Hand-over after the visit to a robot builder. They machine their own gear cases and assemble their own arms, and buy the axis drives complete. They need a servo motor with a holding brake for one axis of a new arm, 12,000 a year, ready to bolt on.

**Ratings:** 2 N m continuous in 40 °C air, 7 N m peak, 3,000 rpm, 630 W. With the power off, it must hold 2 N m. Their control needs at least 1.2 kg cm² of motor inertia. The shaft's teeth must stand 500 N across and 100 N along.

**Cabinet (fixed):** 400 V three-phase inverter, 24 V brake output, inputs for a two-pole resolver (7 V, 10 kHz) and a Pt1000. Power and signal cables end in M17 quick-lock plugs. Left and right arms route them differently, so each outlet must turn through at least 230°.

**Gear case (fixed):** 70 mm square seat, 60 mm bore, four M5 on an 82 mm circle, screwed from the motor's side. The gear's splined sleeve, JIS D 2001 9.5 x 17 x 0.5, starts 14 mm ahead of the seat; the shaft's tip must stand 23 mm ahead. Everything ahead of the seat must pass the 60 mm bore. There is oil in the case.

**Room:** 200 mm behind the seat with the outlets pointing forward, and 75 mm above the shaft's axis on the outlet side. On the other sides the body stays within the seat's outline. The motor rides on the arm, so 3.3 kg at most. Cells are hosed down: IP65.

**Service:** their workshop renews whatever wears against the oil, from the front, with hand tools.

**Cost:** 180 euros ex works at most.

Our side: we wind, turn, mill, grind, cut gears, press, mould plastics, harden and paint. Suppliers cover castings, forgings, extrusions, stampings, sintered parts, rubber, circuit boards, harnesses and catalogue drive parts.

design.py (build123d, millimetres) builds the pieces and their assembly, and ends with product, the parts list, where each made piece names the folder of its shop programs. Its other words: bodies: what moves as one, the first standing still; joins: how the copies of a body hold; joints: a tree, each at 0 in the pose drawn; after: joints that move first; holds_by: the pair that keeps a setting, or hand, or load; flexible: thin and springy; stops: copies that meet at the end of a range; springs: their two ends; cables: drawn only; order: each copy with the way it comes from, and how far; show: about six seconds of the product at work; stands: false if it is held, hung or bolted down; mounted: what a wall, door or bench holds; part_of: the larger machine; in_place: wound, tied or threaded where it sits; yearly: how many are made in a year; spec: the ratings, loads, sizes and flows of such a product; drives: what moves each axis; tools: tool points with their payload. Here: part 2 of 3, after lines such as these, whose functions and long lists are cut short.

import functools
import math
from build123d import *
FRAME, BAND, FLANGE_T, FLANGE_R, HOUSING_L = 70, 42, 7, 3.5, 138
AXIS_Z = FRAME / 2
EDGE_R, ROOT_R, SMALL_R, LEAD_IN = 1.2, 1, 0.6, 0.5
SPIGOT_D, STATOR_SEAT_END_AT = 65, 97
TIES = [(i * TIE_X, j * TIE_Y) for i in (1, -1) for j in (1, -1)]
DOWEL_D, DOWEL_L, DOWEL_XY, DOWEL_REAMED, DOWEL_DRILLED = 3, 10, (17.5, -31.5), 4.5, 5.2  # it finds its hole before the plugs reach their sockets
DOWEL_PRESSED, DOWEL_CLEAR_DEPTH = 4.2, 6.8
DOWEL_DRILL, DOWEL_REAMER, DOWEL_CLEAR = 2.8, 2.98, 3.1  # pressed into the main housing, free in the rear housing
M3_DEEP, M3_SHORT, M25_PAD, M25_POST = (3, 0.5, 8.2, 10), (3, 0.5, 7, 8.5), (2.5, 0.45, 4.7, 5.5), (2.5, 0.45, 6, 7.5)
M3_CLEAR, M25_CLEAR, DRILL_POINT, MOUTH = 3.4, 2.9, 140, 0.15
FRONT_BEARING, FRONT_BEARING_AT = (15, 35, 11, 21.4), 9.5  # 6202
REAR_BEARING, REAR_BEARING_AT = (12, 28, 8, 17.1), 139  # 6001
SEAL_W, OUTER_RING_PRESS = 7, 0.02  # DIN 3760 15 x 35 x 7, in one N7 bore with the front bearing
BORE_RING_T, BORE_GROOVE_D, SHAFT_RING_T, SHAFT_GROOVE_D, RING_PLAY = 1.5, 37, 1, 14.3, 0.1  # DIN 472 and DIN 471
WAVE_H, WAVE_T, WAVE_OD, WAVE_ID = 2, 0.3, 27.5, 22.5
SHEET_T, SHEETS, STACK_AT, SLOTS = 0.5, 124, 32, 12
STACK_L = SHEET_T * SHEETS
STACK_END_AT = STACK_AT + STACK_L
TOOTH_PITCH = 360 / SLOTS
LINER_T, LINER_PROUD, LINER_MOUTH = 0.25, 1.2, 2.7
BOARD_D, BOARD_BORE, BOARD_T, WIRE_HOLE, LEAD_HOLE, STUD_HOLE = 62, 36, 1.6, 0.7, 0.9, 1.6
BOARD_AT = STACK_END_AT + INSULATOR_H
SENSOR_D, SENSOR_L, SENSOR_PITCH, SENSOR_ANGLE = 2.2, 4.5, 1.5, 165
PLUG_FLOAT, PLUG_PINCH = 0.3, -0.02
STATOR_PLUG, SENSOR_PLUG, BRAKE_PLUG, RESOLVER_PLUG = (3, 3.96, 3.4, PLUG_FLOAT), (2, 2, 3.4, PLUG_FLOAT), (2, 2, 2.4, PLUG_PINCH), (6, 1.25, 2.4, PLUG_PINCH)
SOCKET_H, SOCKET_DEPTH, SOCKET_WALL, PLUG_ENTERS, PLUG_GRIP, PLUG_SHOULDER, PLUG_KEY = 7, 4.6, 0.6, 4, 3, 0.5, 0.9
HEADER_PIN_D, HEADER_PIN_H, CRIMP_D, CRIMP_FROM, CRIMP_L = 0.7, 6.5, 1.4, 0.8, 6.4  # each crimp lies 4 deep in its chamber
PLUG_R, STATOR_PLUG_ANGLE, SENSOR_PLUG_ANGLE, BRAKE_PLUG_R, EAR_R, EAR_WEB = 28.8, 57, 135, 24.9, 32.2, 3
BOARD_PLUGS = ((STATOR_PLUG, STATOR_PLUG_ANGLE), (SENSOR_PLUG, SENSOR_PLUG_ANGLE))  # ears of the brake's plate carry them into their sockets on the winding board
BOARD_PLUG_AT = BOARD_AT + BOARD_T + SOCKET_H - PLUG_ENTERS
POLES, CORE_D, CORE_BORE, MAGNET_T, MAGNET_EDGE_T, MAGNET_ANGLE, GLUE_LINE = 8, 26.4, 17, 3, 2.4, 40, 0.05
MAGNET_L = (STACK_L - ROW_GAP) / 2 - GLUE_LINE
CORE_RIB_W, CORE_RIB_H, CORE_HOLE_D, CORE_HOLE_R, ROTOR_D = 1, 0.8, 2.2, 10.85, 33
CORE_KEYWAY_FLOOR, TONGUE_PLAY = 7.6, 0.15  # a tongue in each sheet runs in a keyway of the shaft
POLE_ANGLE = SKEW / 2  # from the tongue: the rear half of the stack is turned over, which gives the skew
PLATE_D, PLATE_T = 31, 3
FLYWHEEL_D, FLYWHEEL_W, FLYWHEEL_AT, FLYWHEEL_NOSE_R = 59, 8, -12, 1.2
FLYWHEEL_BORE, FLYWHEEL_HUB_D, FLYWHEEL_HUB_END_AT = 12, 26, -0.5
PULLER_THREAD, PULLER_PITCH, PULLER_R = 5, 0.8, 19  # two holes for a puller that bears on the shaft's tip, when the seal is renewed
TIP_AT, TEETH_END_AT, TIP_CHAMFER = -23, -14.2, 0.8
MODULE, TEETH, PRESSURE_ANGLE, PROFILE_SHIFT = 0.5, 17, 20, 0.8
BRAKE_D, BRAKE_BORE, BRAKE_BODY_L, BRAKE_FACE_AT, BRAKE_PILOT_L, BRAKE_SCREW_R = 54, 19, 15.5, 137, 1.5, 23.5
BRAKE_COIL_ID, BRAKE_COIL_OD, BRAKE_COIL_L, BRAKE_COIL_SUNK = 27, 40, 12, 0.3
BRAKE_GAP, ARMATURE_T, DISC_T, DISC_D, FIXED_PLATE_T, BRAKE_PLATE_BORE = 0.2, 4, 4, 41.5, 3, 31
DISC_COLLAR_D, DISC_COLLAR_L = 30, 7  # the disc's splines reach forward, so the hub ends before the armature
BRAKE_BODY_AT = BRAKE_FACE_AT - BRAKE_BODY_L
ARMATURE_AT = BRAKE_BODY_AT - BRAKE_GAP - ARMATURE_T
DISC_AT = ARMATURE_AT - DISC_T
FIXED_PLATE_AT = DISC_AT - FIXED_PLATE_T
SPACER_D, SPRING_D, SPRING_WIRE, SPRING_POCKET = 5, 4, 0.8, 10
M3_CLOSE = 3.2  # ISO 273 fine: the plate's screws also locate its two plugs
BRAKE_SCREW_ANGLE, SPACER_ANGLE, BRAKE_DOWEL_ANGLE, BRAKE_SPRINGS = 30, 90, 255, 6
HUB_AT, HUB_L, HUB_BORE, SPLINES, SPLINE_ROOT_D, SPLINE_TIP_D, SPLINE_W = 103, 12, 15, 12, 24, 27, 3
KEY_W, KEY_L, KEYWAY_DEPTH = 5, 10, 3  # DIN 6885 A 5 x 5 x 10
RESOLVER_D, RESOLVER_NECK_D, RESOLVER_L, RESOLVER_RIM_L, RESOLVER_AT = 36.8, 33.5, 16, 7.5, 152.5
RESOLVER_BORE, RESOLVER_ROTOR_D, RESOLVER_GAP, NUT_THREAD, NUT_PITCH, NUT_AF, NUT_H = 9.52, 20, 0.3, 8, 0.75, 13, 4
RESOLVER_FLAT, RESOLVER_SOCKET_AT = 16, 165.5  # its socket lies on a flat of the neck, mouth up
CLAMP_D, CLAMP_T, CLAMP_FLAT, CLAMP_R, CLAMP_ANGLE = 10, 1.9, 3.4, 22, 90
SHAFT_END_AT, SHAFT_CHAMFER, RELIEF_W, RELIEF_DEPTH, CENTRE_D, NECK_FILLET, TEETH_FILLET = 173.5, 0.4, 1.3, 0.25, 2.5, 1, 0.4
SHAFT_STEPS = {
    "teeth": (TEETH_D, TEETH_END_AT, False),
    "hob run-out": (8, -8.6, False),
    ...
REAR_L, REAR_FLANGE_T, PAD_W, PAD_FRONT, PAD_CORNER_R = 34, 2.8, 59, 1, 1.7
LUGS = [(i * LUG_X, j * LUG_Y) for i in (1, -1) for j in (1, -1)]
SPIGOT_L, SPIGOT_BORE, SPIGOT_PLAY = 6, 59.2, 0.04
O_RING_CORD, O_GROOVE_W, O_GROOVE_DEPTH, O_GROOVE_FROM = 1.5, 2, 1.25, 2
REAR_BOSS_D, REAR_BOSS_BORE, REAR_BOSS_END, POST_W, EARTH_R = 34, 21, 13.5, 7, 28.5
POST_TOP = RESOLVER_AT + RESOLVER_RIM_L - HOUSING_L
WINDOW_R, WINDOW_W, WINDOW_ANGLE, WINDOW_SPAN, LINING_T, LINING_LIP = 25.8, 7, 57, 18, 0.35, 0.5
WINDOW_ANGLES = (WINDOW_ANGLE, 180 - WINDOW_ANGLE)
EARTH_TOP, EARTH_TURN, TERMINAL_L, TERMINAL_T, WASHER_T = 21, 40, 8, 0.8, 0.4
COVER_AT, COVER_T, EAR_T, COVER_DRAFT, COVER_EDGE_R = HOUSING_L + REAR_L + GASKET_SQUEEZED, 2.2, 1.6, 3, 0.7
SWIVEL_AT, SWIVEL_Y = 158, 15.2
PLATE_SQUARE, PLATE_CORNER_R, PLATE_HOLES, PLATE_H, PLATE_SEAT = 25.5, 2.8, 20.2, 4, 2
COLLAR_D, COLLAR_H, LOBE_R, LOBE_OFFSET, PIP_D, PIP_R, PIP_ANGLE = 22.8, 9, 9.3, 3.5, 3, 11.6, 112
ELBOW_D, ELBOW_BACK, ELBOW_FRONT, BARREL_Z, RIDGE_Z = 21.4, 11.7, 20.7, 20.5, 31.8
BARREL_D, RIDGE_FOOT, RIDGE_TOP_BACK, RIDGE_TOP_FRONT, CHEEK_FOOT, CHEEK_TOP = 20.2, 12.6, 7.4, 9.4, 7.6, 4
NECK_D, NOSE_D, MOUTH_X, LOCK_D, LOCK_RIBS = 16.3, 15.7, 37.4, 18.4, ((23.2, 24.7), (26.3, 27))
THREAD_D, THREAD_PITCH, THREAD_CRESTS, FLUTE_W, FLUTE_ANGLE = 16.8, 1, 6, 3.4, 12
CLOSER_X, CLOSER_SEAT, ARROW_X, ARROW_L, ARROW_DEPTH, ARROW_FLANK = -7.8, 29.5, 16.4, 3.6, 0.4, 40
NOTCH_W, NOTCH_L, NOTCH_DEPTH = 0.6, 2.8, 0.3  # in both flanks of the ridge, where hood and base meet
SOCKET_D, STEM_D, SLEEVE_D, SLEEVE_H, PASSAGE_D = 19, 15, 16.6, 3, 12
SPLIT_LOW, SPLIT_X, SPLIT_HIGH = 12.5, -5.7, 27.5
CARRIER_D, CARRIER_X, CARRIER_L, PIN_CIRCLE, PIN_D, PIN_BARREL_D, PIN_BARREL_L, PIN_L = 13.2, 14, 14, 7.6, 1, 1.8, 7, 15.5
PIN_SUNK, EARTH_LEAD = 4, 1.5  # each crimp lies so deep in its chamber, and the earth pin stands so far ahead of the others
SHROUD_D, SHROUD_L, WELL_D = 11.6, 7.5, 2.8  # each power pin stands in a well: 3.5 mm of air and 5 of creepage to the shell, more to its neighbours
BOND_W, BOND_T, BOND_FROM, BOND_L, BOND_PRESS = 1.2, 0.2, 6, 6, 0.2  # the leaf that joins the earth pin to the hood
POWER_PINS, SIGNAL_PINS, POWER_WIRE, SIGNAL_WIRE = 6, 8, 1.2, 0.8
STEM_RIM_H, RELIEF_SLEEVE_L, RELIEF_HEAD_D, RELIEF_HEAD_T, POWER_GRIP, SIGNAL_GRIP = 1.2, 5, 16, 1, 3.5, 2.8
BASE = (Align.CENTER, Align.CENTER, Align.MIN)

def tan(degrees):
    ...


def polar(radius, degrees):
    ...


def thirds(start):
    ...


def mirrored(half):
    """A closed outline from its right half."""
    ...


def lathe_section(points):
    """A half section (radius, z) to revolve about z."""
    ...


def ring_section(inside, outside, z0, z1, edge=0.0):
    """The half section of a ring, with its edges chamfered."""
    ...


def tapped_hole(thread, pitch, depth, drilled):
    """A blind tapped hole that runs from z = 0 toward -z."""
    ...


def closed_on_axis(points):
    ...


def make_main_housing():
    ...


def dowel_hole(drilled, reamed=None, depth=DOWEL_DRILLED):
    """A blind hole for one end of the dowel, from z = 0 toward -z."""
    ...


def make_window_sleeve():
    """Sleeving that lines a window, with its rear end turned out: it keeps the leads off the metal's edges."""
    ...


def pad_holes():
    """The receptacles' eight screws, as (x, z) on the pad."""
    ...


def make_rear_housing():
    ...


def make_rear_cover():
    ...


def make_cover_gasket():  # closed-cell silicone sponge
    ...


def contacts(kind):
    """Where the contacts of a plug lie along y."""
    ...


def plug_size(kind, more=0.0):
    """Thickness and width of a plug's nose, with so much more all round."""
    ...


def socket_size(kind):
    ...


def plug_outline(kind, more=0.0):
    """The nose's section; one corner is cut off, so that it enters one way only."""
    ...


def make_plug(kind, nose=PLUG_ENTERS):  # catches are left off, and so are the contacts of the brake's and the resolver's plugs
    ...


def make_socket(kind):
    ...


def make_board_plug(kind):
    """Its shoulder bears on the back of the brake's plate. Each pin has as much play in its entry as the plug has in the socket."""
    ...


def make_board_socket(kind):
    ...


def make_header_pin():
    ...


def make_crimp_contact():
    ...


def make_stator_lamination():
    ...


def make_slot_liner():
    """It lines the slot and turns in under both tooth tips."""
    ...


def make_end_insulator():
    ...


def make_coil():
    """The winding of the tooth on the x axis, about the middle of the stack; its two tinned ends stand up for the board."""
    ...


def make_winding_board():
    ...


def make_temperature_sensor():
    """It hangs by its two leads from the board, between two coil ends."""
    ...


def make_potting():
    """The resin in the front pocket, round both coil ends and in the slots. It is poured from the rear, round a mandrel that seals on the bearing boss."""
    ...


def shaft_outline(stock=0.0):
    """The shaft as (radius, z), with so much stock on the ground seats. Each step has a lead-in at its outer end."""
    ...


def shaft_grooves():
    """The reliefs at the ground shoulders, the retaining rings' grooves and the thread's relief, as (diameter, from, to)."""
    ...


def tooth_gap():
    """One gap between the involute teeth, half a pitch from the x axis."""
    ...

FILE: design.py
def make_shaft():
    with BuildPart() as shaft:
        revolve(closed_on_axis(shaft_outline()), Axis.Z)
        neck_d, neck_end, _ = SHAFT_STEPS["hob run-out"]
        for end, radius in ((neck_end, NECK_FILLET), (TEETH_END_AT, TEETH_FILLET)):
            fillet([e for e in shaft.edges().filter_by(GeomType.CIRCLE) if abs(e.radius - neck_d / 2) + abs(e.arc_center.Z - end) < 0.01], radius)
        for d, start, end in shaft_grooves():
            revolve(ring_section(d, CORE_D, start, end), Axis.Z, mode=Mode.SUBTRACT)
        for end, way in ((TIP_AT, 1), (SHAFT_END_AT, -1)):  # centres
            revolve(lathe_section([(0, end), (CENTRE_D / 2, end), (0, end + way * CENTRE_D / 2 / tan(30))]), Axis.Z, mode=Mode.SUBTRACT)
        with BuildSketch(Plane.XY.offset(TIP_AT)):
            with PolarLocations(0, TEETH):
                add(tooth_gap())
        extrude(amount=TEETH_END_AT + TEETH_FILLET - TIP_AT, mode=Mode.SUBTRACT)
        with BuildSketch(Plane.YZ.offset(HUB_BORE / 2 - KEYWAY_DEPTH)):  # keyway
            with Locations((0, HUB_AT + HUB_L / 2)):
                SlotOverall(KEY_L, KEY_W, rotation=90)
        extrude(amount=KEY_W, mode=Mode.SUBTRACT)
        with BuildSketch(Plane.YZ.offset(CORE_KEYWAY_FLOOR)):  # keyway of the core, open to the rear
            with Locations((0, (STACK_AT + HUB_AT) / 2)):
                SlotCenterToCenter(HUB_AT - STACK_AT, KEY_W, rotation=90)
        extrude(amount=KEY_W, mode=Mode.SUBTRACT)
    return shaft.part


def flywheel_outline():
    """As (radius, z) from its front face: bore, hub, rim."""
    bore, hub, rim, length, c = FLYWHEEL_BORE / 2, FLYWHEEL_HUB_D / 2, FLYWHEEL_D / 2, FLYWHEEL_HUB_END_AT - FLYWHEEL_AT, SHAFT_CHAMFER
    return [(bore + c, 0), (bore, c), (bore, length - c), (bore + c, length), (hub - c, length), (hub, length - c), (hub, FLYWHEEL_W), (rim - c, FLYWHEEL_W), (rim, FLYWHEEL_W - c), (rim, 0)]


def make_flywheel():
    with BuildPart() as flywheel:
        revolve(lathe_section(flywheel_outline()), Axis.Z)
        fillet(flywheel.faces().sort_by(Axis.Z)[0].outer_wire().edges(), FLYWHEEL_NOSE_R)
        with Locations(Location((0, 0, 0), (180, 0, 0))), PolarLocations(PULLER_R, 2):
            CounterSinkHole(PULLER_THREAD / 2, PULLER_THREAD / 2 + MOUTH, counter_sink_angle=90)
    return flywheel.part


def rotor_outline():
    with BuildSketch() as outline:
        Circle(CORE_D / 2)
        with PolarLocations(CORE_D / 2, POLES, POLE_ANGLE + 180 / POLES):  # ribs that space the magnets
            RectangleRounded(2 * CORE_RIB_H, CORE_RIB_W, SHEET_T / 2)
    return outline.sketch


def rotor_bore():
    with BuildSketch() as bore:
        Circle(CORE_BORE / 2)
        with Locations((CORE_KEYWAY_FLOOR + TONGUE_PLAY, 0)):
            Rectangle(KEY_W, KEY_W - TONGUE_PLAY, align=(Align.MIN, Align.CENTER), mode=Mode.SUBTRACT)
        fillet([v for v in bore.vertices() if v.X > 0], SHEET_T / 4)
    return bore.sketch


def make_rotor_lamination():
    with BuildPart() as sheet:
        with BuildSketch():
            add(rotor_outline())
            add(rotor_bore(), mode=Mode.SUBTRACT)
            with PolarLocations(CORE_HOLE_R, POLES, POLE_ANGLE):  # under the middle of each pole, where no flux runs
                Circle(CORE_HOLE_D / 2, mode=Mode.SUBTRACT)
        extrude(amount=SHEET_T)
    return sheet.part


def make_magnet():
    """An arc that is crowned: thinner at its edges than in the middle."""
    inside, half = CORE_D / 2 + GLUE_LINE, MAGNET_ANGLE / 2
    with BuildPart() as magnet:
        with BuildSketch():
            with BuildLine():
                seat = CenterArc((0, 0), inside, -half, MAGNET_ANGLE)
                crown = ThreePointArc(polar(inside + MAGNET_EDGE_T, -half), (inside + MAGNET_T, 0), polar(inside + MAGNET_EDGE_T, half))
                Line(seat @ 0, crown @ 0)
                Line(seat @ 1, crown @ 1)
            make_face()
        extrude(amount=MAGNET_L)
    return magnet.part


def make_magnet_band():
    with BuildPart() as band:
        revolve(ring_section(CORE_D + 2 * (GLUE_LINE + MAGNET_T), ROTOR_D, 0, STACK_L), Axis.Z)
    return band.part


def make_balance_plate():
    with BuildPart() as plate:
        revolve(ring_section(CORE_BORE, PLATE_D, 0, PLATE_T, SHAFT_CHAMFER), Axis.Z)
    return plate.part


def make_key():
    with BuildPart() as key:
        with BuildSketch(Plane.YZ):
            SlotOverall(KEY_L, KEY_W, rotation=90)
        extrude(amount=KEY_W)
    return key.part


# ---------------------------------------------------------------- bearings, rings and seals

def make_inner_ring(bore, outside, width, shoulder):  # balls, cage and the two seals are left off
    with BuildPart() as ring:
        revolve(ring_section(bore, shoulder, 0, width), Axis.Z)
    return ring.part


def make_outer_ring(bore, outside, width, shoulder):
    with BuildPart() as ring:
        revolve(ring_section(shoulder + 0.5, outside, 0, width), Axis.Z)
        chamfer(ring.edges().filter_by(GeomType.CIRCLE).group_by(SortBy.RADIUS)[-1], 0.3)
    return ring.part


def make_retaining_ring(groove, width, thickness, way):
    """An eccentric ring with two eyes; way is 1 on a shaft and -1 in a bore."""
    r, eye = groove / 2, 0.45 * width + 0.7
    with BuildPart() as ring:
        with BuildSketch():
            with Locations((0, -way * width / 4)):
                free = Circle(r + way * width * 0.75, mode=Mode.PRIVATE)
            seat = Circle(r, mode=Mode.PRIVATE)
            add(free - seat if way > 0 else seat - free)
            eyes = [polar(r + way * eye * 1.05, 90 + side * math.degrees((eye + 0.6) / (r + way * eye))) for side in (1, -1)]
            with Locations(*eyes):
                Circle(eye)
                Circle(eye / 2, mode=Mode.SUBTRACT)
            Polygon((0, 0), *[(2 * x, 2 * y) for x, y in (polar(r, 90 + side * math.degrees(1.2 / r)) for side in (-1, 1))], align=None, mode=Mode.SUBTRACT)
        extrude(amount=thickness)
    return ring.part


def make_wave_spring():
    """Four waves, drawn at the fitted height."""
    rise = WAVE_H - WAVE_T
    lower = [(-12, 0), (-7, 0), (-1.5, rise), (1.5, rise), (7, 0), (12, 0)]
    with BuildPart() as wave:
        with BuildSketch(Plane.YZ):
            Polygon(*lower, *[(y, z + WAVE_T) for y, z in reversed(lower)], align=None)
        extrude(amount=WAVE_OD)
        revolve(Rot(0, 0, -45) * ring_section(WAVE_ID, WAVE_OD, -1, WAVE_H + 1), Axis.Z, 90, mode=Mode.INTERSECT)
    with BuildPart() as spring:
        with PolarLocations(0, 4):
            add(wave.part)
    return spring.part


def make_shaft_seal():
    """Its lip is drawn 0.15 into the journal, and its open side faces the gearing's oil."""
    r, outer = FRONT_BEARING[0] / 2, FRONT_BEARING[1] / 2 + 0.03
    with BuildPart() as seal:
        revolve(lathe_section([(outer, 0), (outer, SEAL_W - LEAD_IN), (outer - LEAD_IN, SEAL_W), (r + 0.6, SEAL_W), (r + 1, 4.5), (r - 0.15, 2.5), (r + 0.7, 1.2), (r + 2.6, 1.2),
                               (r + 2.6, SEAL_W - 1.6), (outer - 1.6, SEAL_W - 1.6), (outer - 1.6, 0)]), Axis.Z)
    return seal.part


def make_o_ring(bore, cord):
    with BuildPart() as ring:
        Torus((bore + cord) / 2, cord / 2)
    return ring.part


# ---------------------------------------------------------------- holding brake and resolver

def brake_lead_out():
    """The potted way of the coil's two ends through the back of the magnet body."""
    with BuildPart() as way:
        with PolarLocations(BRAKE_COIL_OD / 2 + 1, 1, WINDOW_ANGLE):
            Box(9, 7.5, BRAKE_BODY_L - BRAKE_COIL_L + 1, align=BASE)
    return Pos(0, 0, BRAKE_COIL_L - 1) * way.part


def make_brake_body():  # the poles of this bought magnet are drawn only in outline
    with BuildPart() as body:
        revolve(ring_section(BRAKE_BORE, BRAKE_D, 0, BRAKE_BODY_L, SHAFT_CHAMFER), Axis.Z)
        revolve(ring_section(BRAKE_BORE + 2, REAR_BEARING[1] - 0.03, BRAKE_BODY_L - 1, BRAKE_BODY_L + BRAKE_PILOT_L, SHAFT_CHAMFER), Axis.Z)
        revolve(ring_section(BRAKE_COIL_ID, BRAKE_COIL_OD, 0, BRAKE_COIL_L), Axis.Z, mode=Mode.SUBTRACT)
        add(brake_lead_out(), mode=Mode.SUBTRACT)
        with PolarLocations(BRAKE_SCREW_R, BRAKE_SPRINGS):
            Cylinder(SPRING_D / 2 + 0.1, SPRING_POCKET, align=BASE, mode=Mode.SUBTRACT)
        with Locations(*[(*polar(BRAKE_SCREW_R, a), BRAKE_BODY_L) for a in thirds(BRAKE_SCREW_ANGLE)]):
            add(tapped_hole(*M3_DEEP), mode=Mode.SUBTRACT)
        with Locations(*[Location(polar(BRAKE_SCREW_R, a), (180, 0, 0)) for a in thirds(SPACER_ANGLE)]):
            add(tapped_hole(*M3_SHORT), mode=Mode.SUBTRACT)
        with Locations((*polar(BRAKE_SCREW_R, BRAKE_DOWEL_ANGLE), BRAKE_BODY_L)):
            add(dowel_hole(DOWEL_DRILL, DOWEL_REAMER), mode=Mode.SUBTRACT)
    return body.part


def make_brake_coil():
    with BuildPart() as coil:
        revolve(ring_section(BRAKE_COIL_ID, BRAKE_COIL_OD, BRAKE_COIL_SUNK, BRAKE_COIL_L), Axis.Z)
        add(brake_lead_out())
    return coil.part


def make_brake_armature():
    """It covers both poles of the magnet."""
    with BuildPart() as armature:
        revolve(ring_section(BRAKE_BORE, BRAKE_D, 0, ARMATURE_T), Axis.Z)
        with PolarLocations(BRAKE_SCREW_R, 3, SPACER_ANGLE):
            Cylinder(SPACER_D / 2 + 0.05, ARMATURE_T, align=BASE, mode=Mode.SUBTRACT)
    return armature.part


def spline_outline(play=0.0):
    with BuildSketch() as outline:
        with PolarLocations(SPLINE_TIP_D / 4, SPLINES):
            Rectangle(SPLINE_TIP_D / 2 + 2 * play, SPLINE_W + 2 * play)
        Circle(SPLINE_ROOT_D / 2 + play)
    return outline.sketch


def make_friction_disc():
    with BuildPart() as disc:
        Cylinder(DISC_D / 2, DISC_T, align=BASE)
        Cylinder(DISC_COLLAR_D / 2, DISC_COLLAR_L, rotation=(180, 0, 0), align=BASE)
        extrude(spline_outline(0.04), DISC_T + DISC_COLLAR_L, both=True, mode=Mode.SUBTRACT)
    return disc.part


def make_brake_plate():
    with BuildPart() as plate:
        with BuildSketch():
            Circle(BRAKE_D / 2)
            for kind, angle in BOARD_PLUGS:  # an ear for each plug
                with PolarLocations(PLUG_R, 1, angle):
                    Rectangle(*plug_size(kind, EAR_WEB))
                    add(plug_outline(kind, PLUG_PINCH), mode=Mode.SUBTRACT)
            Circle(EAR_R, mode=Mode.INTERSECT)
            Circle(BRAKE_PLATE_BORE / 2, mode=Mode.SUBTRACT)
        extrude(amount=FIXED_PLATE_T)
        with PolarLocations(BRAKE_SCREW_R, 3, SPACER_ANGLE):
            Cylinder(M3_CLOSE / 2, FIXED_PLATE_T, align=BASE, mode=Mode.SUBTRACT)
    return plate.part


def make_brake_spacer():
    with BuildPart() as spacer:
        revolve(ring_section(M3_CLEAR - 0.2, SPACER_D, 0, BRAKE_BODY_AT - DISC_AT), Axis.Z)
    return spacer.part


def make_brake_spring():
    """8 active coils of 0.8 mm wire, 16 N/mm, 12.2 long when free and 10.2 as fitted."""
    with BuildPart() as spring:
        revolve(ring_section(SPRING_D - 2 * SPRING_WIRE, SPRING_D, 0, SPRING_POCKET + BRAKE_GAP), Axis.Z)
    return spring.part


def make_brake_hub():
    with BuildPart() as hub:
        extrude(spline_outline(), HUB_L)
        revolve(ring_section(HUB_BORE, SPLINE_TIP_D + 0.4, 0, HUB_L, LEAD_IN), Axis.Z, mode=Mode.INTERSECT)
        Box(HUB_BORE / 2 - KEYWAY_DEPTH + KEY_W + 0.3, KEY_W + 0.02, HUB_L, align=(Align.MIN, Align.CENTER, Align.MIN), mode=Mode.SUBTRACT)
    return hub.part


def make_resolver_stator():
    """Laminations and rotary transformer in one case; the clamps bear on its rim."""
    bore = RESOLVER_ROTOR_D + 2 * RESOLVER_GAP
    with BuildPart() as stator:
        revolve(ring_section(bore, RESOLVER_D, 0, RESOLVER_RIM_L), Axis.Z)
        chamfer(stator.faces().sort_by(Axis.Z)[0].edges(), SHAFT_CHAMFER)
        revolve(ring_section(bore, RESOLVER_NECK_D, RESOLVER_RIM_L, RESOLVER_L), Axis.Z)
        with Locations((-RESOLVER_FLAT, 0, RESOLVER_RIM_L)):
            Box(RESOLVER_D, RESOLVER_D, RESOLVER_L, align=(Align.MAX, Align.CENTER, Align.MIN), mode=Mode.SUBTRACT)
    return stator.part


def make_resolver_rotor():
    with BuildPart() as rotor:
        revolve(ring_section(RESOLVER_BORE, RESOLVER_ROTOR_D, 0, RESOLVER_L, 0.2), Axis.Z)
        revolve(ring_section(RESOLVER_ROTOR_D - 3, RESOLVER_ROTOR_D, RESOLVER_RIM_L, RESOLVER_RIM_L + 2.5), Axis.Z, mode=Mode.SUBTRACT)
    return rotor.part


def clamp_outline():
    """A disc with one flat: turned half round, it lets the resolver pass."""
    with BuildSketch() as outline:
        Circle(CLAMP_D / 2)
        with Locations((CLAMP_FLAT, 0)):
            Rectangle(CLAMP_D, CLAMP_D, align=(Align.MIN, Align.CENTER), mode=Mode.SUBTRACT)
        fillet(outline.vertices().group_by(Axis.X)[-1], ROOT_R)
    return outline.sketch


def make_resolver_clamp():
    with BuildPart() as clamp:
        extrude(clamp_outline(), CLAMP_T)
        Cylinder(M25_CLEAR / 2, CLAMP_T, align=BASE, mode=Mode.SUBTRACT)
    return clamp.part


def make_earth_terminal():
    with BuildPart() as terminal:
        with BuildSketch():
            Circle(3)
            Rectangle(2.4, TERMINAL_L, align=(Align.CENTER, Align.MIN))
            Circle(1.6, mode=Mode.SUBTRACT)
        extrude(amount=TERMINAL_T)
        with BuildSketch(Plane.XZ.offset(3.5 - TERMINAL_L)):
            with Locations((0, 1.3)):
                Circle(1.3)
        extrude(amount=-3.5)
    return terminal.part


# ---------------------------------------------------------------- receptacles

def make_receptacle_flange():
    with BuildPart() as flange:
        with BuildSketch():
            RectangleRounded(PLATE_SQUARE, PLATE_SQUARE, PLATE_CORNER_R)
        extrude(amount=PLATE_H)
        with BuildSketch():
            Circle(COLLAR_D / 2)
            with PolarLocations(LOBE_OFFSET - 0.1, 4):
                Circle(LOBE_R)
        extrude(amount=COLLAR_H - LEAD_IN)
        Cylinder(COLLAR_D / 2 - LEAD_IN, COLLAR_H, align=BASE)
        with Locations(polar(PIP_R, PIP_ANGLE)):
            Cylinder(PIP_D / 2, COLLAR_H, align=BASE)
        with Locations((0, 0, PLATE_SEAT)):
            Cylinder(SOCKET_D / 2, COLLAR_H, align=BASE, mode=Mode.SUBTRACT)
            with GridLocations(PLATE_HOLES, PLATE_HOLES, 2, 2):
                Cylinder(2.35, COLLAR_H, align=BASE, mode=Mode.SUBTRACT)
        Cylinder(STEM_D / 2 + 0.05, PLATE_SEAT, align=BASE, mode=Mode.SUBTRACT)
        with GridLocations(PLATE_HOLES, PLATE_HOLES, 2, 2):
            Cylinder(M25_CLEAR / 2 - 0.1, PLATE_SEAT, align=BASE, mode=Mode.SUBTRACT)
        revolve(ring_section(SOCKET_D - 0.4, SOCKET_D + 2 * O_GROOVE_W - 0.4, 0, O_GROOVE_DEPTH), Axis.Z, mode=Mode.SUBTRACT)
    return flange.part


@functools.cache
def elbow_skin():
    """Base and hood as one solid: an upright drum and a barrel with two cheeks and a ridge that widens toward the mouth."""
    r, bottom = ELBOW_D / 2, COLLAR_H + 0.05
    on_barrel = lambda width: math.sqrt(BARREL_D ** 2 - width ** 2) / 2
    ridge = lambda top: mirrored([(RIDGE_FOOT / 2, BARREL_Z), (RIDGE_FOOT / 2, BARREL_Z + on_barrel(RIDGE_FOOT) + 0.3), (top / 2, RIDGE_Z)])
    cheek = [(on_barrel(CHEEK_FOOT) + 0.2, -CHEEK_FOOT / 2), (r, -CHEEK_TOP / 2), (r, CHEEK_TOP / 2), (on_barrel(CHEEK_FOOT) + 0.2, CHEEK_FOOT / 2)]
    top_at_seam = RIDGE_TOP_BACK + (RIDGE_TOP_FRONT - RIDGE_TOP_BACK) * (SPLIT_X + ELBOW_BACK + 1) / (ELBOW_FRONT + ELBOW_BACK + 1)
    with BuildPart() as elbow:
        for x, top in ((-ELBOW_BACK - 1, RIDGE_TOP_BACK), (ELBOW_FRONT, RIDGE_TOP_FRONT)):
            with BuildSketch(Plane.YZ.offset(x)):
                Polygon(*ridge(top), align=None)
        loft(ruled=True)
        with BuildSketch(Plane.YZ.offset(-ELBOW_BACK - 1)):
            with Locations((0, BARREL_Z)):
                Circle(BARREL_D / 2)
                Polygon(*mirrored(cheek), align=None)
        extrude(amount=ELBOW_FRONT + ELBOW_BACK + 1)
        with BuildSketch():
            with Locations((r - ELBOW_BACK + ELBOW_FRONT, 0)):
                SlotCenterToCenter(2 * ELBOW_FRONT, ELBOW_D + 0.1)
        extrude(amount=RIDGE_Z, mode=Mode.INTERSECT)
        with BuildSketch(Plane.XY.offset(bottom)):
            with Locations((r - ELBOW_BACK, 0)):
                Circle(r + 0.05)
        extrude(amount=BARREL_Z - bottom)
        for side in (1, -1):
            _, foot, crest = (Vector(SPLIT_X, side * y, z) for y, z in ridge(top_at_seam)[:3])
            with BuildSketch(Plane((foot + crest) / 2, x_dir=crest - foot, z_dir=(crest - foot).cross(Vector(1, 0, 0)))):
                SlotOverall(NOTCH_L, NOTCH_W)
            extrude(amount=NOTCH_DEPTH, both=True, mode=Mode.SUBTRACT)
        with Locations((0, 0, BARREL_Z)):  # the leads' passage
            Sphere(PASSAGE_D / 2 + 0.1, mode=Mode.SUBTRACT)
            Cylinder(PASSAGE_D / 2, BARREL_Z, rotation=(180, 0, 0), align=BASE, mode=Mode.SUBTRACT)
            Cylinder(PASSAGE_D / 2 - 0.1, MOUTH_X, rotation=(0, 90, 0), align=BASE, mode=Mode.SUBTRACT)
    return elbow.part


def base_share():
    """The part of the elbow that belongs to the base: its foot, and the back that takes the closing screw."""
    with BuildPart() as share:
        with Locations((ELBOW_D / 2 - ELBOW_BACK, 0)):
            Cylinder(ELBOW_D / 2 + 0.3, SPLIT_LOW, align=BASE)
        with Locations((SPLIT_X, 0)):
            Box(ELBOW_D, 2 * ELBOW_D, RIDGE_Z + 1, align=(Align.MAX, Align.CENTER, Align.MIN))
        with Locations((SPLIT_X, 0, SPLIT_HIGH)):  # room for the hood's tongue
            Box(ELBOW_D, RIDGE_TOP_BACK + 0.6, RIDGE_Z, align=(Align.MAX, Align.CENTER, Align.MIN), mode=Mode.SUBTRACT)
    return share.part


def make_receptacle_base():
    bore, stem, socket, groove = PASSAGE_D / 2, STEM_D / 2, SOCKET_D / 2 - 0.05, SOCKET_D / 2 - O_GROOVE_DEPTH
    step = PLATE_SEAT + SLEEVE_H
    with BuildPart() as base:
        add(elbow_skin())
        add(base_share(), mode=Mode.INTERSECT)
        # the stem, with its rolled rim under the flange and its O-ring groove
        revolve(lathe_section([(bore, -STEM_RIM_H), (stem + 0.7, -STEM_RIM_H), (stem + 0.7, -0.05), (stem, -0.05), (stem, PLATE_SEAT + 0.05), (SLEEVE_D / 2, PLATE_SEAT + 0.05), (SLEEVE_D / 2, step), (socket, step),
                               (socket, step + 1), (groove, step + 1), (groove, step + 1 + O_GROOVE_W), (socket, step + 1 + O_GROOVE_W), (socket, COLLAR_H + 1), (bore, COLLAR_H + 1)]), Axis.Z)
        with Locations((CLOSER_X, 0, SPLIT_HIGH)):
            add(tapped_hole(*M25_PAD), mode=Mode.SUBTRACT)
    return base.part


def make_receptacle_hood():  # the bought connector's seals between hood, base and carrier are left off
    neck, nose, first = NECK_D / 2, NOSE_D / 2, LOCK_RIBS[-1][1]
    crests = [p for k in range(THREAD_CRESTS) for x in [first + k * THREAD_PITCH] for p in ((nose + 0.05, x + 0.1), (THREAD_D / 2, x + 0.5), (THREAD_D / 2, x + 0.65), (nose + 0.05, x + THREAD_PITCH))]
    with BuildPart() as nozzle:  # along z; the three flutes interrupt thread and locking rib
        revolve(closed_on_axis([(nose, first), *crests]), Axis.Z)
        revolve(ring_section(0, LOCK_D, *LOCK_RIBS[0]), Axis.Z)
        with PolarLocations(THREAD_D / 2, 3, 90 - FLUTE_ANGLE):
            Box(FLUTE_W, FLUTE_W, 2 * MOUTH_X, mode=Mode.SUBTRACT)
        revolve(ring_section(0, LOCK_D, *LOCK_RIBS[1]), Axis.Z)
        with PolarLocations(THREAD_D / 2, 3, 90 - FLUTE_ANGLE):
            Box(FLUTE_W, FLUTE_W / 2, 2 * MOUTH_X, mode=Mode.SUBTRACT)
        revolve(closed_on_axis([(neck, ELBOW_FRONT - 1), (neck, first), (nose, first), (nose, MOUTH_X - LEAD_IN), (nose - LEAD_IN, MOUTH_X)]), Axis.Z)
    with BuildPart() as hood:
        add(elbow_skin())
        add(base_share(), mode=Mode.SUBTRACT)
        with Locations(Plane.YZ.shift_origin((0, 0, BARREL_Z))):
            add(nozzle.part)
        with BuildSketch(Plane.YZ.offset(CARRIER_X)):
            with Locations((0, BARREL_Z)):
                Circle(CARRIER_D / 2)
        extrude(amount=MOUTH_X, mode=Mode.SUBTRACT)
        with Locations((CLOSER_X, 0, RIDGE_Z)):
            CounterBoreHole(M25_CLEAR / 2 - 0.1, 2.6, RIDGE_Z - CLOSER_SEAT, RIDGE_Z - SPLIT_HIGH)
        for x, length, top in ((ARROW_X, ARROW_L, RIDGE_Z), (MOUTH_X - 4, 2, BARREL_Z + nose)):  # the arrows that the plug is lined up with
            with BuildSketch(Plane.XY.offset(top)):
                Polygon((x, -length / 2), (x + length, 0), (x, length / 2), align=None)
            extrude(amount=-ARROW_DEPTH, taper=ARROW_FLANK, mode=Mode.SUBTRACT)
    return hood.part


def make_friction_sleeve():  # its teeth and the flange's cams are left off
    with BuildPart() as sleeve:
        revolve(ring_section(SLEEVE_D, SOCKET_D + 0.06, 0, SLEEVE_H - 0.05), Axis.Z)
    return sleeve.part


def make_relief_sleeve(grip):
    """It grips the leads in the stem, so that they twist below it and the crimps take no pull. Its head is shut in between the stem and the pad's recess."""
    bore, seat = grip / 2, PASSAGE_D / 2 + 0.1
    with BuildPart() as sleeve:
        revolve(lathe_section([(bore + LEAD_IN, -RELIEF_HEAD_T), (RELIEF_HEAD_D / 2, -RELIEF_HEAD_T), (RELIEF_HEAD_D / 2, 0), (seat, 0), (seat, RELIEF_SLEEVE_L - LEAD_IN), (seat - LEAD_IN, RELIEF_SLEEVE_L),
                               (bore + LEAD_IN, RELIEF_SLEEVE_L), (bore, RELIEF_SLEEVE_L - LEAD_IN), (bore, LEAD_IN - RELIEF_HEAD_T)]), Axis.Z)
    return sleeve.part


def pin_angles(count):
    return [180 / count + 90 + 360 / count * k for k in range(count)]


def pin_sunk(count):
    """How deep each pin's crimp lies behind the carrier's rear face; the first power pin is the earth."""
    return [PIN_SUNK + EARTH_LEAD * (count == POWER_PINS and k == 0) for k in range(count)]


def make_contact_carrier(count):
    with BuildPart() as carrier:
        revolve(ring_section(0, CARRIER_D + 0.04, 0, CARRIER_L), Axis.Z)
        chamfer(carrier.edges().filter_by(GeomType.CIRCLE), SHAFT_CHAMFER)
        if count == POWER_PINS:
            with BuildSketch(Plane.XY.offset(CARRIER_L)):
                Circle(SHROUD_D / 2)
                with PolarLocations(PIN_CIRCLE / 2, count, pin_angles(count)[0]):
                    Circle(WELL_D / 2, mode=Mode.SUBTRACT)
            extrude(amount=SHROUD_L)
            with Locations((0, 0, BOND_FROM)), PolarLocations(PIN_CIRCLE / 2, 1, pin_angles(count)[0]):  # the earth spring's slot
                Box(CARRIER_D, BOND_W, BOND_L, align=(Align.MIN, Align.CENTER, Align.MIN), mode=Mode.SUBTRACT)
        for angle, sunk in zip(pin_angles(count), pin_sunk(count)):
            with Locations(polar(PIN_CIRCLE / 2, angle)):
                Cylinder(PIN_D / 2, CARRIER_L, align=BASE, mode=Mode.SUBTRACT)
                Cylinder(PIN_BARREL_D / 2, sunk + PIN_BARREL_L, align=BASE, mode=Mode.SUBTRACT)
        with Locations((0, CARRIER_D / 2, CARRIER_L / 2)):  # the plug's keyway
            Box(1.6, 2.4, CARRIER_L + SHROUD_L, align=BASE, mode=Mode.SUBTRACT)
    return carrier.part

def make_earth_spring():
    """A bow of bronze strip: both feet stand on the earth pin's barrel, and its back presses into the hood."""
    foot, back = (PIN_CIRCLE + PIN_BARREL_D) / 2, CARRIER_D / 2 + BOND_PRESS - BOND_T
    half = [(BOND_L / 2, foot), (BOND_L / 3, foot), (BOND_L / 12, back)]
    under = half + [(-z, x) for z, x in reversed(half)]
    with BuildPart() as spring:
        with BuildSketch(Plane.ZX):
            Polygon(*under, *[(z, x + BOND_T) for z, x in reversed(under)], align=None)
        extrude(amount=BOND_W / 2, both=True)
    return spring.part


def make_contact_pin():
    with BuildPart() as pin:
        revolve(closed_on_axis([(PIN_BARREL_D / 2, 0), (PIN_BARREL_D / 2, PIN_BARREL_L), (PIN_D / 2, PIN_BARREL_L), (PIN_D / 2, PIN_L - 0.4), (PIN_D / 4, PIN_L)]), Axis.Z)
    return pin.part


# ---------------------------------------------------------------- fasteners

def make_screw(thread, length, head_d, head_h, key, lobed=False):
    """A cylinder-head screw with a hexagon socket or a six-lobe recess."""
    with BuildPart() as screw:
        revolve(closed_on_axis([(thread * 0.38, -length), (thread / 2, thread * 0.12 - length), (thread / 2, 0), (head_d / 2, 0), (head_d / 2, head_h)]), Axis.Z)
        fillet(screw.edges().sort_by(Axis.Z)[-1], head_h / 6)
        with BuildSketch(Plane.XY.offset(head_h)):
            if lobed:
                Circle(key / 2)
                with PolarLocations(key * 0.58, 6):
                    Circle(key * 0.22, mode=Mode.SUBTRACT)
            else:
                RegularPolygon(key / 2, 6, major_radius=False)
        extrude(amount=-head_h * 0.55, mode=Mode.SUBTRACT)
    return screw.part


def make_resolver_nut():
    with BuildPart() as nut:
        with BuildSketch():
            RegularPolygon(NUT_AF / 2, 6, major_radius=False)
            Circle(NUT_THREAD / 2, mode=Mode.SUBTRACT)
        extrude(amount=NUT_H)
    return nut.part


def make_lock_washer():  # DIN 6798 A, pressed flat; its teeth are left off
    with BuildPart() as washer:
        revolve(ring_section(3.2, 6, 0, WASHER_T), Axis.Z)
    return washer.part


def make_dowel():
    with BuildPart() as dowel:
        Cylinder(DOWEL_D / 2, DOWEL_L, align=BASE)
        chamfer(dowel.edges().filter_by(GeomType.CIRCLE), 0.3)
    return dowel.part


# ---------------------------------------------------------------- places

def behind(depth, turn=0.0, xy=(0, 0)):
    """On the shaft's axis (or at xy beside it), so far behind the flange face, facing rearward."""
    return Location(Plane((-depth, 0, AXIS_Z), x_dir=(0, -1, 0), z_dir=(-1, 0, 0))) * Pos(*xy) * Rot(0, 0, turn)


def swivel(side, x=0.0, y=0.0, z=0.0):
    """On the pad: side is -1 for the power receptacle and 1 for the signal receptacle."""
    return Pos(x - SWIVEL_AT, y + side * SWIVEL_Y, FRAME + z)


def in_barrel(side, xy=(0, 0), sunk=0.0):
    return swivel(side, CARRIER_X, 0, BARREL_Z) * Plane.YZ.location * Pos(*xy, sunk)


def beside(depth, radius, angle):
    """Beside the shaft, facing rearward, with x outward."""
    return behind(depth, angle, polar(radius, angle))


def in_row(depth, kind, angle):
    """The places of the contacts of a plug or socket at the winding board."""
    return [beside(depth, PLUG_R, angle) * Pos(0, y) for y in contacts(kind)]


def magnet_row(row):
    """Depth and angle of the front row (0) and of the rear row (1); each lies against its balance plate."""
    return (STACK_END_AT - GLUE_LINE - MAGNET_L, -POLE_ANGLE) if row else (STACK_AT + GLUE_LINE, POLE_ANGLE)


FORWARD, TURNED_OVER = Rot(0, 180, 0), Rot(180, 0, 0)
MATED = Pos(0, 0, SOCKET_H - PLUG_ENTERS)
BRAKE_SOCKET = beside(BRAKE_FACE_AT, BRAKE_PLUG_R, WINDOW_ANGLE)
RESOLVER_SOCKET = behind(RESOLVER_SOCKET_AT, xy=(-RESOLVER_FLAT - socket_size(RESOLVER_PLUG)[0] / 2, -SOCKET_H / 2)) * Rot(-90, 0, 0)
POWER, SIGNAL = -1, 1
SIDES = (POWER, SIGNAL)


# ---------------------------------------------------------------- leads

BEND_R, LEAD_R = 4.5, 28.2
EARTH_LOOP, RESOLVER_LOOP = (168, 27.5, 44), (-22, 20)  # the far points of the slack: depth, radius and angle; x and y
FRONT, REAR, UP, DOWN = (1, 0, 0), (-1, 0, 0), (0, 0, 1), (0, 0, -1)


def spot(depth, radius, angle):
    return list(behind(depth, xy=polar(radius, angle)).position)


def from_pin(side, pin):
    """A lead's way from the crimp of its pin, round the elbow and down through the sleeve in the swivel's stem."""
    body, count, wire = ("power swivel", POWER_PINS, POWER_WIRE) if side == POWER else ("signal swivel", SIGNAL_PINS, SIGNAL_WIRE)
    (y, z), (bundled_y, bundled_x) = (polar(d / 2, pin_angles(count)[pin - 1]) for d in (PIN_CIRCLE, wire / math.sin(math.pi / count)))
    point = lambda *xyz: list(swivel(side, *xyz).position)
    return [[body, point(CARRIER_X + pin_sunk(count)[pin - 1], y, BARREL_Z + z), REAR], [body, point(BEND_R - z, y, BARREL_Z + z), REAR], [body, point(-z, y, BARREL_Z + z - BEND_R), DOWN],
            *[[body, point(-bundled_x, bundled_y, height - STEM_RIM_H), DOWN] for height in (RELIEF_SLEEVE_L, -RELIEF_HEAD_T)]]


def to_window(side, pin, end):
    """On from the swivel, forward to that point at the window of the rear housing's wall."""
    way = from_pin(side, pin)
    x, y, _ = way[-1][1]
    return way + [["frame", [x + BEND_R + 1, (2 * y + end[1]) / 3, end[2]], FRONT], ["frame", end, FRONT]]


def to_board(side, pin, angle, plug, contact):
    """On through the window and straight along the brake, to one contact of a plug in the brake's plate."""
    ends = [["frame", list(in_row(depth, *BOARD_PLUGS[plug])[contact].position), FRONT] for depth in (DISC_AT + PLUG_GRIP, BOARD_PLUG_AT + CRIMP_FROM + CRIMP_L)]
    return to_window(side, pin, spot(HOUSING_L + REAR_FLANGE_T + 1, LEAD_R, angle)) + [["frame", spot(HOUSING_L - SPIGOT_L - 1, LEAD_R, angle), FRONT], *ends]


def to_brake(pin, contact):
    return to_window(POWER, pin, list((BRAKE_SOCKET * Pos(0, contacts(BRAKE_PLUG)[contact], SOCKET_H + PLUG_GRIP)).position))


def to_earth(pin):
    barrel = behind(HOUSING_L + EARTH_TOP, EARTH_TURN, (EARTH_R, 0))
    mouth, inside = (barrel * Pos(0, TERMINAL_L, 1.3)).position, (barrel * Pos(0, 0, 1.3)).position
    return from_pin(POWER, pin) + [["frame", spot(*EARTH_LOOP), DOWN], ["frame", list(mouth), list((inside - mouth).normalized())]]


def to_resolver(pin, contact):
    """On in a slack bow down the side of the room, so that the swivel can turn and the resolver be set."""
    end = (RESOLVER_SOCKET * Pos(0, contacts(RESOLVER_PLUG)[contact], SOCKET_H + PLUG_GRIP)).position
    return from_pin(SIGNAL, pin) + [["frame", list(behind(-end.X - 3, xy=RESOLVER_LOOP).position), DOWN], ["frame", list(end), DOWN]]


if __name__ == "__main__":
    stator_sheet, rotor_sheet, liner, insulator, coil, magnet = make_stator_lamination(), make_rotor_lamination(), make_slot_liner(), make_end_insulator(), make_coil(), make_magnet()
    plate, clamp, spacer, spring, pin = make_balance_plate(), make_resolver_clamp(), make_brake_spacer(), make_brake_spring(), make_contact_pin()
    flange, base, hood, sleeve = make_receptacle_flange(), make_receptacle_base(), make_receptacle_hood(), make_friction_sleeve()
    shaft_ring, window_sleeve = make_retaining_ring(SHAFT_GROOVE_D, 2.2, SHAFT_RING_T, 1), make_window_sleeve()
    flange_seal, swivel_seal = make_o_ring(SOCKET_D, O_RING_CORD), make_o_ring(SOCKET_D - 2 * O_GROOVE_DEPTH, O_RING_CORD)
    long_screw, small_screw = make_screw(3, 10, 5.5, 3, 2.5), make_screw(2.5, 6, 4.5, 2.5, 2)
    plate_screw, closing_screw = make_screw(3, 16, 5.5, 2, 2), make_screw(2.5, 6, 4.5, 2.1, 2.8, lobed=True)
    cover_screw, dowel, header_pin, crimp = make_screw(3, 8, 5.5, 2, 2), make_dowel(), make_header_pin(), make_crimp_contact()
    rear_wall_at, post_at = HOUSING_L + REAR_FLANGE_T, HOUSING_L + POST_TOP
    assembly = Compound(children=[
        behind(0) * make_main_housing(),  # Main housing-1
        behind(HOUSING_L) * make_rear_housing(),  # Rear housing-1
        behind(HOUSING_L + REAR_L) * make_cover_gasket(),  # Cover gasket-1
        behind(COVER_AT) * make_rear_cover(),  # Rear cover-1
        behind(HOUSING_L - O_GROOVE_FROM - O_GROOVE_W / 2) * make_o_ring(SPIGOT_D - 2 * O_GROOVE_DEPTH, O_RING_CORD),  # Housing O-ring-1
        *[behind(face - DOWEL_PRESSED, xy=xy) * dowel for face, xy in ((HOUSING_L, DOWEL_XY), (BRAKE_FACE_AT, polar(BRAKE_SCREW_R, BRAKE_DOWEL_ANGLE)))],  # Dowel
        *[behind(rear_wall_at, xy=xy) * long_screw for xy in TIES],  # Housing screw
        *[behind(COVER_AT + EAR_T, xy=xy) * cover_screw for xy in LUGS],  # Cover screw
        *[behind(STACK_AT + k * SHEET_T) * stator_sheet for k in range(SHEETS)],  # Stator lamination
        *[behind(STACK_AT - LINER_PROUD, (k + 0.5) * TOOTH_PITCH) * liner for k in range(SLOTS)],  # Slot liner
        behind(STACK_AT) * FORWARD * insulator,  # End insulator-1
        behind(STACK_END_AT) * insulator,  # End insulator-2
        *[behind(STACK_AT + STACK_L / 2, k * TOOTH_PITCH) * coil for k in range(SLOTS)],  # Coil
        behind(BOARD_AT) * make_winding_board(),  # Winding board-1
        beside(BOARD_AT, PLUG_R, SENSOR_ANGLE) * make_temperature_sensor(),  # Temperature sensor-1
        beside(BOARD_AT + BOARD_T, PLUG_R, STATOR_PLUG_ANGLE) * make_board_socket(STATOR_PLUG),  # Stator socket-1
        beside(BOARD_AT + BOARD_T, PLUG_R, SENSOR_PLUG_ANGLE) * make_board_socket(SENSOR_PLUG),  # Sensor socket-1
        beside(BOARD_PLUG_AT, PLUG_R, STATOR_PLUG_ANGLE) * make_board_plug(STATOR_PLUG),  # Stator plug-1
        beside(BOARD_PLUG_AT, PLUG_R, SENSOR_PLUG_ANGLE) * make_board_plug(SENSOR_PLUG),  # Sensor plug-1
        *[place * header_pin for place in in_row(BOARD_AT + BOARD_T, STATOR_PLUG, STATOR_PLUG_ANGLE)],  # Stator socket pin
        *[place * header_pin for place in in_row(BOARD_AT + BOARD_T, SENSOR_PLUG, SENSOR_PLUG_ANGLE)],  # Sensor socket pin
        *[place * crimp for place in in_row(BOARD_PLUG_AT, STATOR_PLUG, STATOR_PLUG_ANGLE)],  # Stator plug contact
        *[place * crimp for place in in_row(BOARD_PLUG_AT, SENSOR_PLUG, SENSOR_PLUG_ANGLE)],  # Sensor plug contact
        behind(0) * make_potting(),  # Potting-1
        behind(0) * make_shaft(),  # Shaft-1
        behind(FLYWHEEL_AT) * make_flywheel(),  # Flywheel-1
        *[behind(depth) * plate for depth in (STACK_AT - PLATE_T, STACK_END_AT)],  # Balance plate
        *[(behind(STACK_AT + k * SHEET_T) if k < SHEETS / 2 else behind(STACK_AT + (k + 1) * SHEET_T) * TURNED_OVER) * rotor_sheet for k in range(SHEETS)],  # Rotor lamination
        *[behind(depth, angle + k * 360 / POLES) * magnet for depth, angle in map(magnet_row, range(2)) for k in range(POLES)],  # Magnet
        behind(STACK_AT) * make_magnet_band(),  # Magnet band-1
        behind(FRONT_BEARING_AT) * make_inner_ring(*FRONT_BEARING),  # Front bearing inner ring-1
        behind(FRONT_BEARING_AT) * make_outer_ring(*FRONT_BEARING),  # Front bearing outer ring-1
        behind(REAR_BEARING_AT) * make_inner_ring(*REAR_BEARING),  # Rear bearing inner ring-1
        behind(REAR_BEARING_AT) * make_outer_ring(*REAR_BEARING),  # Rear bearing outer ring-1
        behind(FRONT_BEARING_AT - BORE_RING_T) * make_retaining_ring(BORE_GROOVE_D, 3.4, BORE_RING_T, -1),  # Bore circlip-1
        *[behind(depth) * shaft_ring for depth in (FRONT_BEARING_AT - SHAFT_RING_T, HUB_AT + HUB_L)],  # Shaft circlip
        behind(REAR_BEARING_AT + REAR_BEARING[2]) * make_wave_spring(),  # Wave spring-1
        behind(0) * make_shaft_seal(),  # Shaft seal-1
        behind(HUB_AT + HUB_L / 2, xy=(HUB_BORE / 2 - KEYWAY_DEPTH, 0)) * make_key(),  # Key-1
        behind(HUB_AT) * make_brake_hub(),  # Brake hub-1
        behind(BRAKE_BODY_AT) * make_brake_body(),  # Brake body-1
        behind(BRAKE_BODY_AT) * make_brake_coil(),  # Brake coil-1
        BRAKE_SOCKET * make_socket(BRAKE_PLUG),  # Brake socket-1
        BRAKE_SOCKET * MATED * make_plug(BRAKE_PLUG),  # Brake plug-1
        behind(ARMATURE_AT) * make_brake_armature(),  # Brake armature-1
        behind(DISC_AT) * make_friction_disc(),  # Friction disc-1
        behind(FIXED_PLATE_AT) * make_brake_plate(),  # Brake plate-1
        *[behind(DISC_AT, xy=polar(BRAKE_SCREW_R, a)) * spacer for a in thirds(SPACER_ANGLE)],  # Brake spacer
        *[behind(FIXED_PLATE_AT, xy=polar(BRAKE_SCREW_R, a)) * FORWARD * plate_screw for a in thirds(SPACER_ANGLE)],  # Brake plate screw
        *[behind(BRAKE_BODY_AT - BRAKE_GAP, xy=polar(BRAKE_SCREW_R, k * 360 / BRAKE_SPRINGS)) * spring for k in range(BRAKE_SPRINGS)],  # Brake spring
        *[behind(rear_wall_at, xy=polar(BRAKE_SCREW_R, a)) * long_screw for a in thirds(BRAKE_SCREW_ANGLE)],  # Brake screw
        behind(RESOLVER_AT) * make_resolver_stator(),  # Resolver stator-1
        behind(RESOLVER_AT) * make_resolver_rotor(),  # Resolver rotor-1
        RESOLVER_SOCKET * make_socket(RESOLVER_PLUG),  # Resolver socket-1
        RESOLVER_SOCKET * MATED * make_plug(RESOLVER_PLUG),  # Resolver plug-1
        behind(RESOLVER_AT + RESOLVER_L) * make_resolver_nut(),  # Resolver nut-1
        *[behind(post_at, a, polar(CLAMP_R, a)) * clamp for a in thirds(CLAMP_ANGLE)],  # Resolver clamp
        *[behind(post_at + CLAMP_T, xy=polar(CLAMP_R, a)) * small_screw for a in thirds(CLAMP_ANGLE)],  # Clamp screw
        behind(HOUSING_L + EARTH_TOP, EARTH_TURN, (EARTH_R, 0)) * make_earth_terminal(),  # Earth terminal-1
        behind(HOUSING_L + EARTH_TOP + TERMINAL_T, xy=(EARTH_R, 0)) * make_lock_washer(),  # Lock washer-1
        behind(HOUSING_L + EARTH_TOP + TERMINAL_T + WASHER_T, xy=(EARTH_R, 0)) * make_screw(3, 6, 5.5, 3, 2.5),  # Earth screw-1
        *[behind(HOUSING_L, angle - WINDOW_ANGLE) * window_sleeve for angle in WINDOW_ANGLES],  # Window sleeve
        *[swivel(side) * Rot(0, 0, turn) * flange for side, turn in ((POWER, 0), (SIGNAL, 180))],  # Receptacle flange
        *[swivel(side) * base for side in SIDES],  # Receptacle base
        *[swivel(side) * hood for side in SIDES],  # Receptacle hood
        *[swivel(side, z=PLATE_SEAT + 0.05) * sleeve for side in SIDES],  # Friction sleeve
        swivel(POWER, z=-STEM_RIM_H) * make_relief_sleeve(POWER_GRIP),  # Power lead sleeve-1
        swivel(SIGNAL, z=-STEM_RIM_H) * make_relief_sleeve(SIGNAL_GRIP),  # Signal lead sleeve-1
        *[swivel(side, z=O_GROOVE_DEPTH / 2) * flange_seal for side in SIDES],  # Flange O-ring
        *[swivel(side, z=PLATE_SEAT + SLEEVE_H + 1 + O_GROOVE_W / 2) * swivel_seal for side in SIDES],  # Swivel O-ring
        *[swivel(side, CLOSER_X, 0, CLOSER_SEAT) * closing_screw for side in SIDES],  # Closing screw
        *[Pos(-HOUSING_L - z, -x, FRAME + PLATE_SEAT) * small_screw for x, z in pad_holes()],  # Receptacle screw
        in_barrel(POWER) * make_contact_carrier(POWER_PINS),  # Power carrier-1
        in_barrel(SIGNAL) * make_contact_carrier(SIGNAL_PINS),  # Signal carrier-1
        in_barrel(POWER, sunk=BOND_FROM + BOND_L / 2) * Rot(0, 0, pin_angles(POWER_PINS)[0]) * make_earth_spring(),  # Earth spring-1
        *[in_barrel(POWER, polar(PIN_CIRCLE / 2, a), sunk) * pin for a, sunk in zip(pin_angles(POWER_PINS), pin_sunk(POWER_PINS))],  # Power pin
        *[in_barrel(SIGNAL, polar(PIN_CIRCLE / 2, a), PIN_SUNK) * pin for a in pin_angles(SIGNAL_PINS)],  # Signal pin
    ])


def copies(piece, count, first=1):
    return [f"{piece}-{k}" for k in range(first, first + count)]


def each(names, way=None, travel=None, **how):
    """One step of assembly for each copy."""
    return [{"put": [name], **({"from": way, "travel": travel} if way else {}), **how} for name in names]


def metric(thread, pitch, start, end, male=False):
    return {"male": male, "d": thread, "pitch": pitch, "from": list(start), "to": list(end)}


BRAKE = "spring-applied holding brake 54 x 29, 2.5 N m, released by its solenoid actuator, 24 V 10 W"
RESOLVER = "frameless brushless resolver, size 15, two-pole, 7 V 10 kHz, ratio 0.5"
RECEPTACLE = "M17 angled swivel receptacle, flange 25.5, 630 V 9 A"
POWER_INSERT = "M17 connector insert, 6-pole with leading earth contact, 630 V 9 A"
STATOR_HEADER, SENSOR_HEADER = "keyed blind-mate header, 3-pole, pitch 3.96, 600 V 7 A", "keyed blind-mate header, 2-pole, pitch 2, 100 V 2 A"
STATOR_CRIMP_PLUG, SENSOR_CRIMP_PLUG = "keyed panel-mount plug with floating crimp contacts, 3-pole, 600 V 7 A", "keyed panel-mount plug with floating crimp contacts, 2-pole, 100 V 2 A"
STATOR_SHEETS, ROTOR_SHEETS, COILS, MAGNETS = copies("Stator lamination", SHEETS), copies("Rotor lamination", SHEETS), copies("Coil", SLOTS), copies("Magnet", 2 * POLES)
POWER_SIDE = ["Receptacle base-1", "Receptacle hood-1", "Friction sleeve-1", "Swivel O-ring-1", "Power lead sleeve-1", "Closing screw-1", "Power carrier-1", "Earth spring-1", *copies("Power pin", POWER_PINS)]
SIGNAL_SIDE = ["Receptacle base-2", "Receptacle hood-2", "Friction sleeve-2", "Swivel O-ring-2", "Signal lead sleeve-1", "Closing screw-2", "Signal carrier-1", *copies("Signal pin", SIGNAL_PINS)]
BRAKE_PARTS = ["Brake body-1", "Brake coil-1", "Brake socket-1", "Brake armature-1", "Friction disc-1", "Brake plate-1", *copies("Brake spacer", 3), *copies("Brake plate screw", 3), *copies("Brake spring", BRAKE_SPRINGS)]

product = {
    "name": "Robot axis servo motor with brake, resolver and flywheel",
    "yearly": 12000,
    "part_of": "industrial robot",
    "stands": False, "mounted": ["Main housing-1"],  # four M5 screws hold its flange to the robot's gear case
    "pieces": {
        "Main housing": {"folder": "main_housing", "material": "aluminium A380", "finish": "black paint"},
        "Rear housing": {"folder": "rear_housing", "material": "aluminium A380", "finish": "black paint"},
        "Rear cover": {"folder": "rear_cover", "material": "aluminium A380", "finish": "black paint"},
        "Cover gasket": {"folder": "cover_gasket", "material": "foam", "finish": "black rubber"},
        "Stator lamination": {"folder": "stator_lamination", "material": "electrical steel M400-50A", "finish": "steel"},
        "Rotor lamination": {"folder": "rotor_lamination", "material": "electrical steel M400-50A", "finish": "steel"},
        "Slot liner": {"bought": "aramid paper slot liner, creased, 0.25 x 33 x 64.4, class H", "material": "aramid paper", "finish": "#efe6c8 plastic", "grams": 0.4},
        "End insulator": {"folder": "end_insulator", "material": "PPS-GF40", "finish": "#d9cfb4 plastic"},
        "Winding board": {"folder": "winding_board", "material": "FR4", "finish": "green plastic"},
        "Shaft": {"folder": "shaft", "material": "alloy steel 42CrMo4", "finish": "steel", "threads": [metric(NUT_THREAD, NUT_PITCH, (0, 0, RESOLVER_AT + RESOLVER_L), (0, 0, SHAFT_END_AT), True)]},
        "Flywheel": {"folder": "flywheel", "material": "steel C45", "finish": "zinc steel"},
        "Balance plate": {"folder": "balance_plate", "material": "brass C360", "finish": "brass"},
        "Resolver clamp": {"folder": "resolver_clamp", "material": "structural steel S355", "finish": "zinc steel"},
        "Coil": {"bought": "enamelled copper wire 0.355 mm, grade 2, class H, 108 turns needle-wound on the tooth", "material": "copper", "finish": "copper", "grams": 14.7},
        "Potting": {"bought": "epoxy potting resin, class F", "material": "epoxy resin", "finish": "#4a3426 plastic", "grams": 98},
        "Temperature sensor": {"bought": "Pt1000 temperature sensor, sleeved, 2.2 x 4.5, with two leads", "finish": "white plastic", "grams": 0.1},
        **{name: {"bought": unit, "material": "PA6-GF30 V0", "finish": "white plastic", "grams": grams} for name, unit, grams in (
            ("Stator socket", STATOR_HEADER, 0.35), ("Sensor socket", SENSOR_HEADER, 0.2), ("Stator plug", STATOR_CRIMP_PLUG, 0.5), ("Sensor plug", SENSOR_CRIMP_PLUG, 0.25))},
        **{name: {"bought": unit, "material": "phosphor bronze", "finish": "tin", "grams": grams} for name, unit, grams in (
            ("Stator socket pin", STATOR_HEADER, 0.027), ("Sensor socket pin", SENSOR_HEADER, 0.027), ("Stator plug contact", STATOR_CRIMP_PLUG, 0.065), ("Sensor plug contact", SENSOR_CRIMP_PLUG, 0.065))},
        "Brake plug": {"bought": "keyed crimp plug with friction lock, 2-pole, pitch 2, 100 V 2 A", "material": "PA6-GF30 V0", "finish": "white plastic", "grams": 0.1},
        "Resolver plug": {"bought": "keyed crimp plug with friction lock, 6-pole, pitch 1.25, 50 V 1 A", "material": "PA6-GF30 V0", "finish": "white plastic", "grams": 0.2},
        "Magnet": {"bought": "NdFeB arc magnet N38SH, crowned, 40 deg x 3 x 30.5, nickel-plated", "finish": "nickel", "grams": 6.5},
        "Magnet band": {"bought": "glass banding tape with resin, 0.25 thick", "material": "glass tape", "finish": "#c9b46a plastic", "grams": 3},
        # Both bearings have C3 clearance, which outlasts their press fits
        "Front bearing inner ring": {"bought": "BEARING 6202 2RS C3", "material": "bearing steel 100Cr6", "finish": "steel", "grams": 13},
        "Front bearing outer ring": {"bought": "BEARING 6202 2RS C3", "material": "bearing steel 100Cr6", "finish": "steel", "grams": 32},
        "Rear bearing inner ring": {"bought": "BEARING 6001 2RS C3", "material": "bearing steel 100Cr6", "finish": "steel", "grams": 6},
        "Rear bearing outer ring": {"bought": "BEARING 6001 2RS C3", "material": "bearing steel 100Cr6", "finish": "steel", "grams": 15},
        "Bore circlip": {"bought": "DIN 472 35 x 1.5 circlip", "material": "spring steel", "finish": "blackened steel", "flexible": True, "grams": 3.3},
        "Shaft circlip": {"bought": "DIN 471 15 x 1 circlip", "material": "spring steel", "finish": "blackened steel", "flexible": True, "grams": 0.7},
        "Wave spring": {"bought": "wave spring washer 27.5 x 22.5 x 0.3, free height 3, 60 N at 2", "material": "spring steel", "finish": "blackened steel", "flexible": True, "grams": 0.5},
        "Shaft seal": {"bought": "radial shaft seal DIN 3760 A 15 x 35 x 7 FKM", "material": "rubber FKM", "finish": "#5a3a2a rubber", "grams": 7},
        "Housing O-ring": {"bought": "ORING 62.5x1.5", "material": "rubber FKM"},
        "Key": {"bought": "parallel key DIN 6885 A 5 x 5 x 10", "material": "steel C45", "finish": "steel", "grams": 1.8},
        "Dowel": {"bought": "ISO2338 3x10"},
        "Brake body": {"bought": BRAKE, "material": "steel", "finish": "zinc steel", "grams": 168,
                       "threads": [metric(3, 0.5, (*polar(BRAKE_SCREW_R, a), BRAKE_BODY_L), (*polar(BRAKE_SCREW_R, a), BRAKE_BODY_L - M3_DEEP[2])) for a in thirds(BRAKE_SCREW_ANGLE)]
                       + [metric(3, 0.5, (*polar(BRAKE_SCREW_R, a), 0), (*polar(BRAKE_SCREW_R, a), M3_SHORT[2])) for a in thirds(SPACER_ANGLE)]},
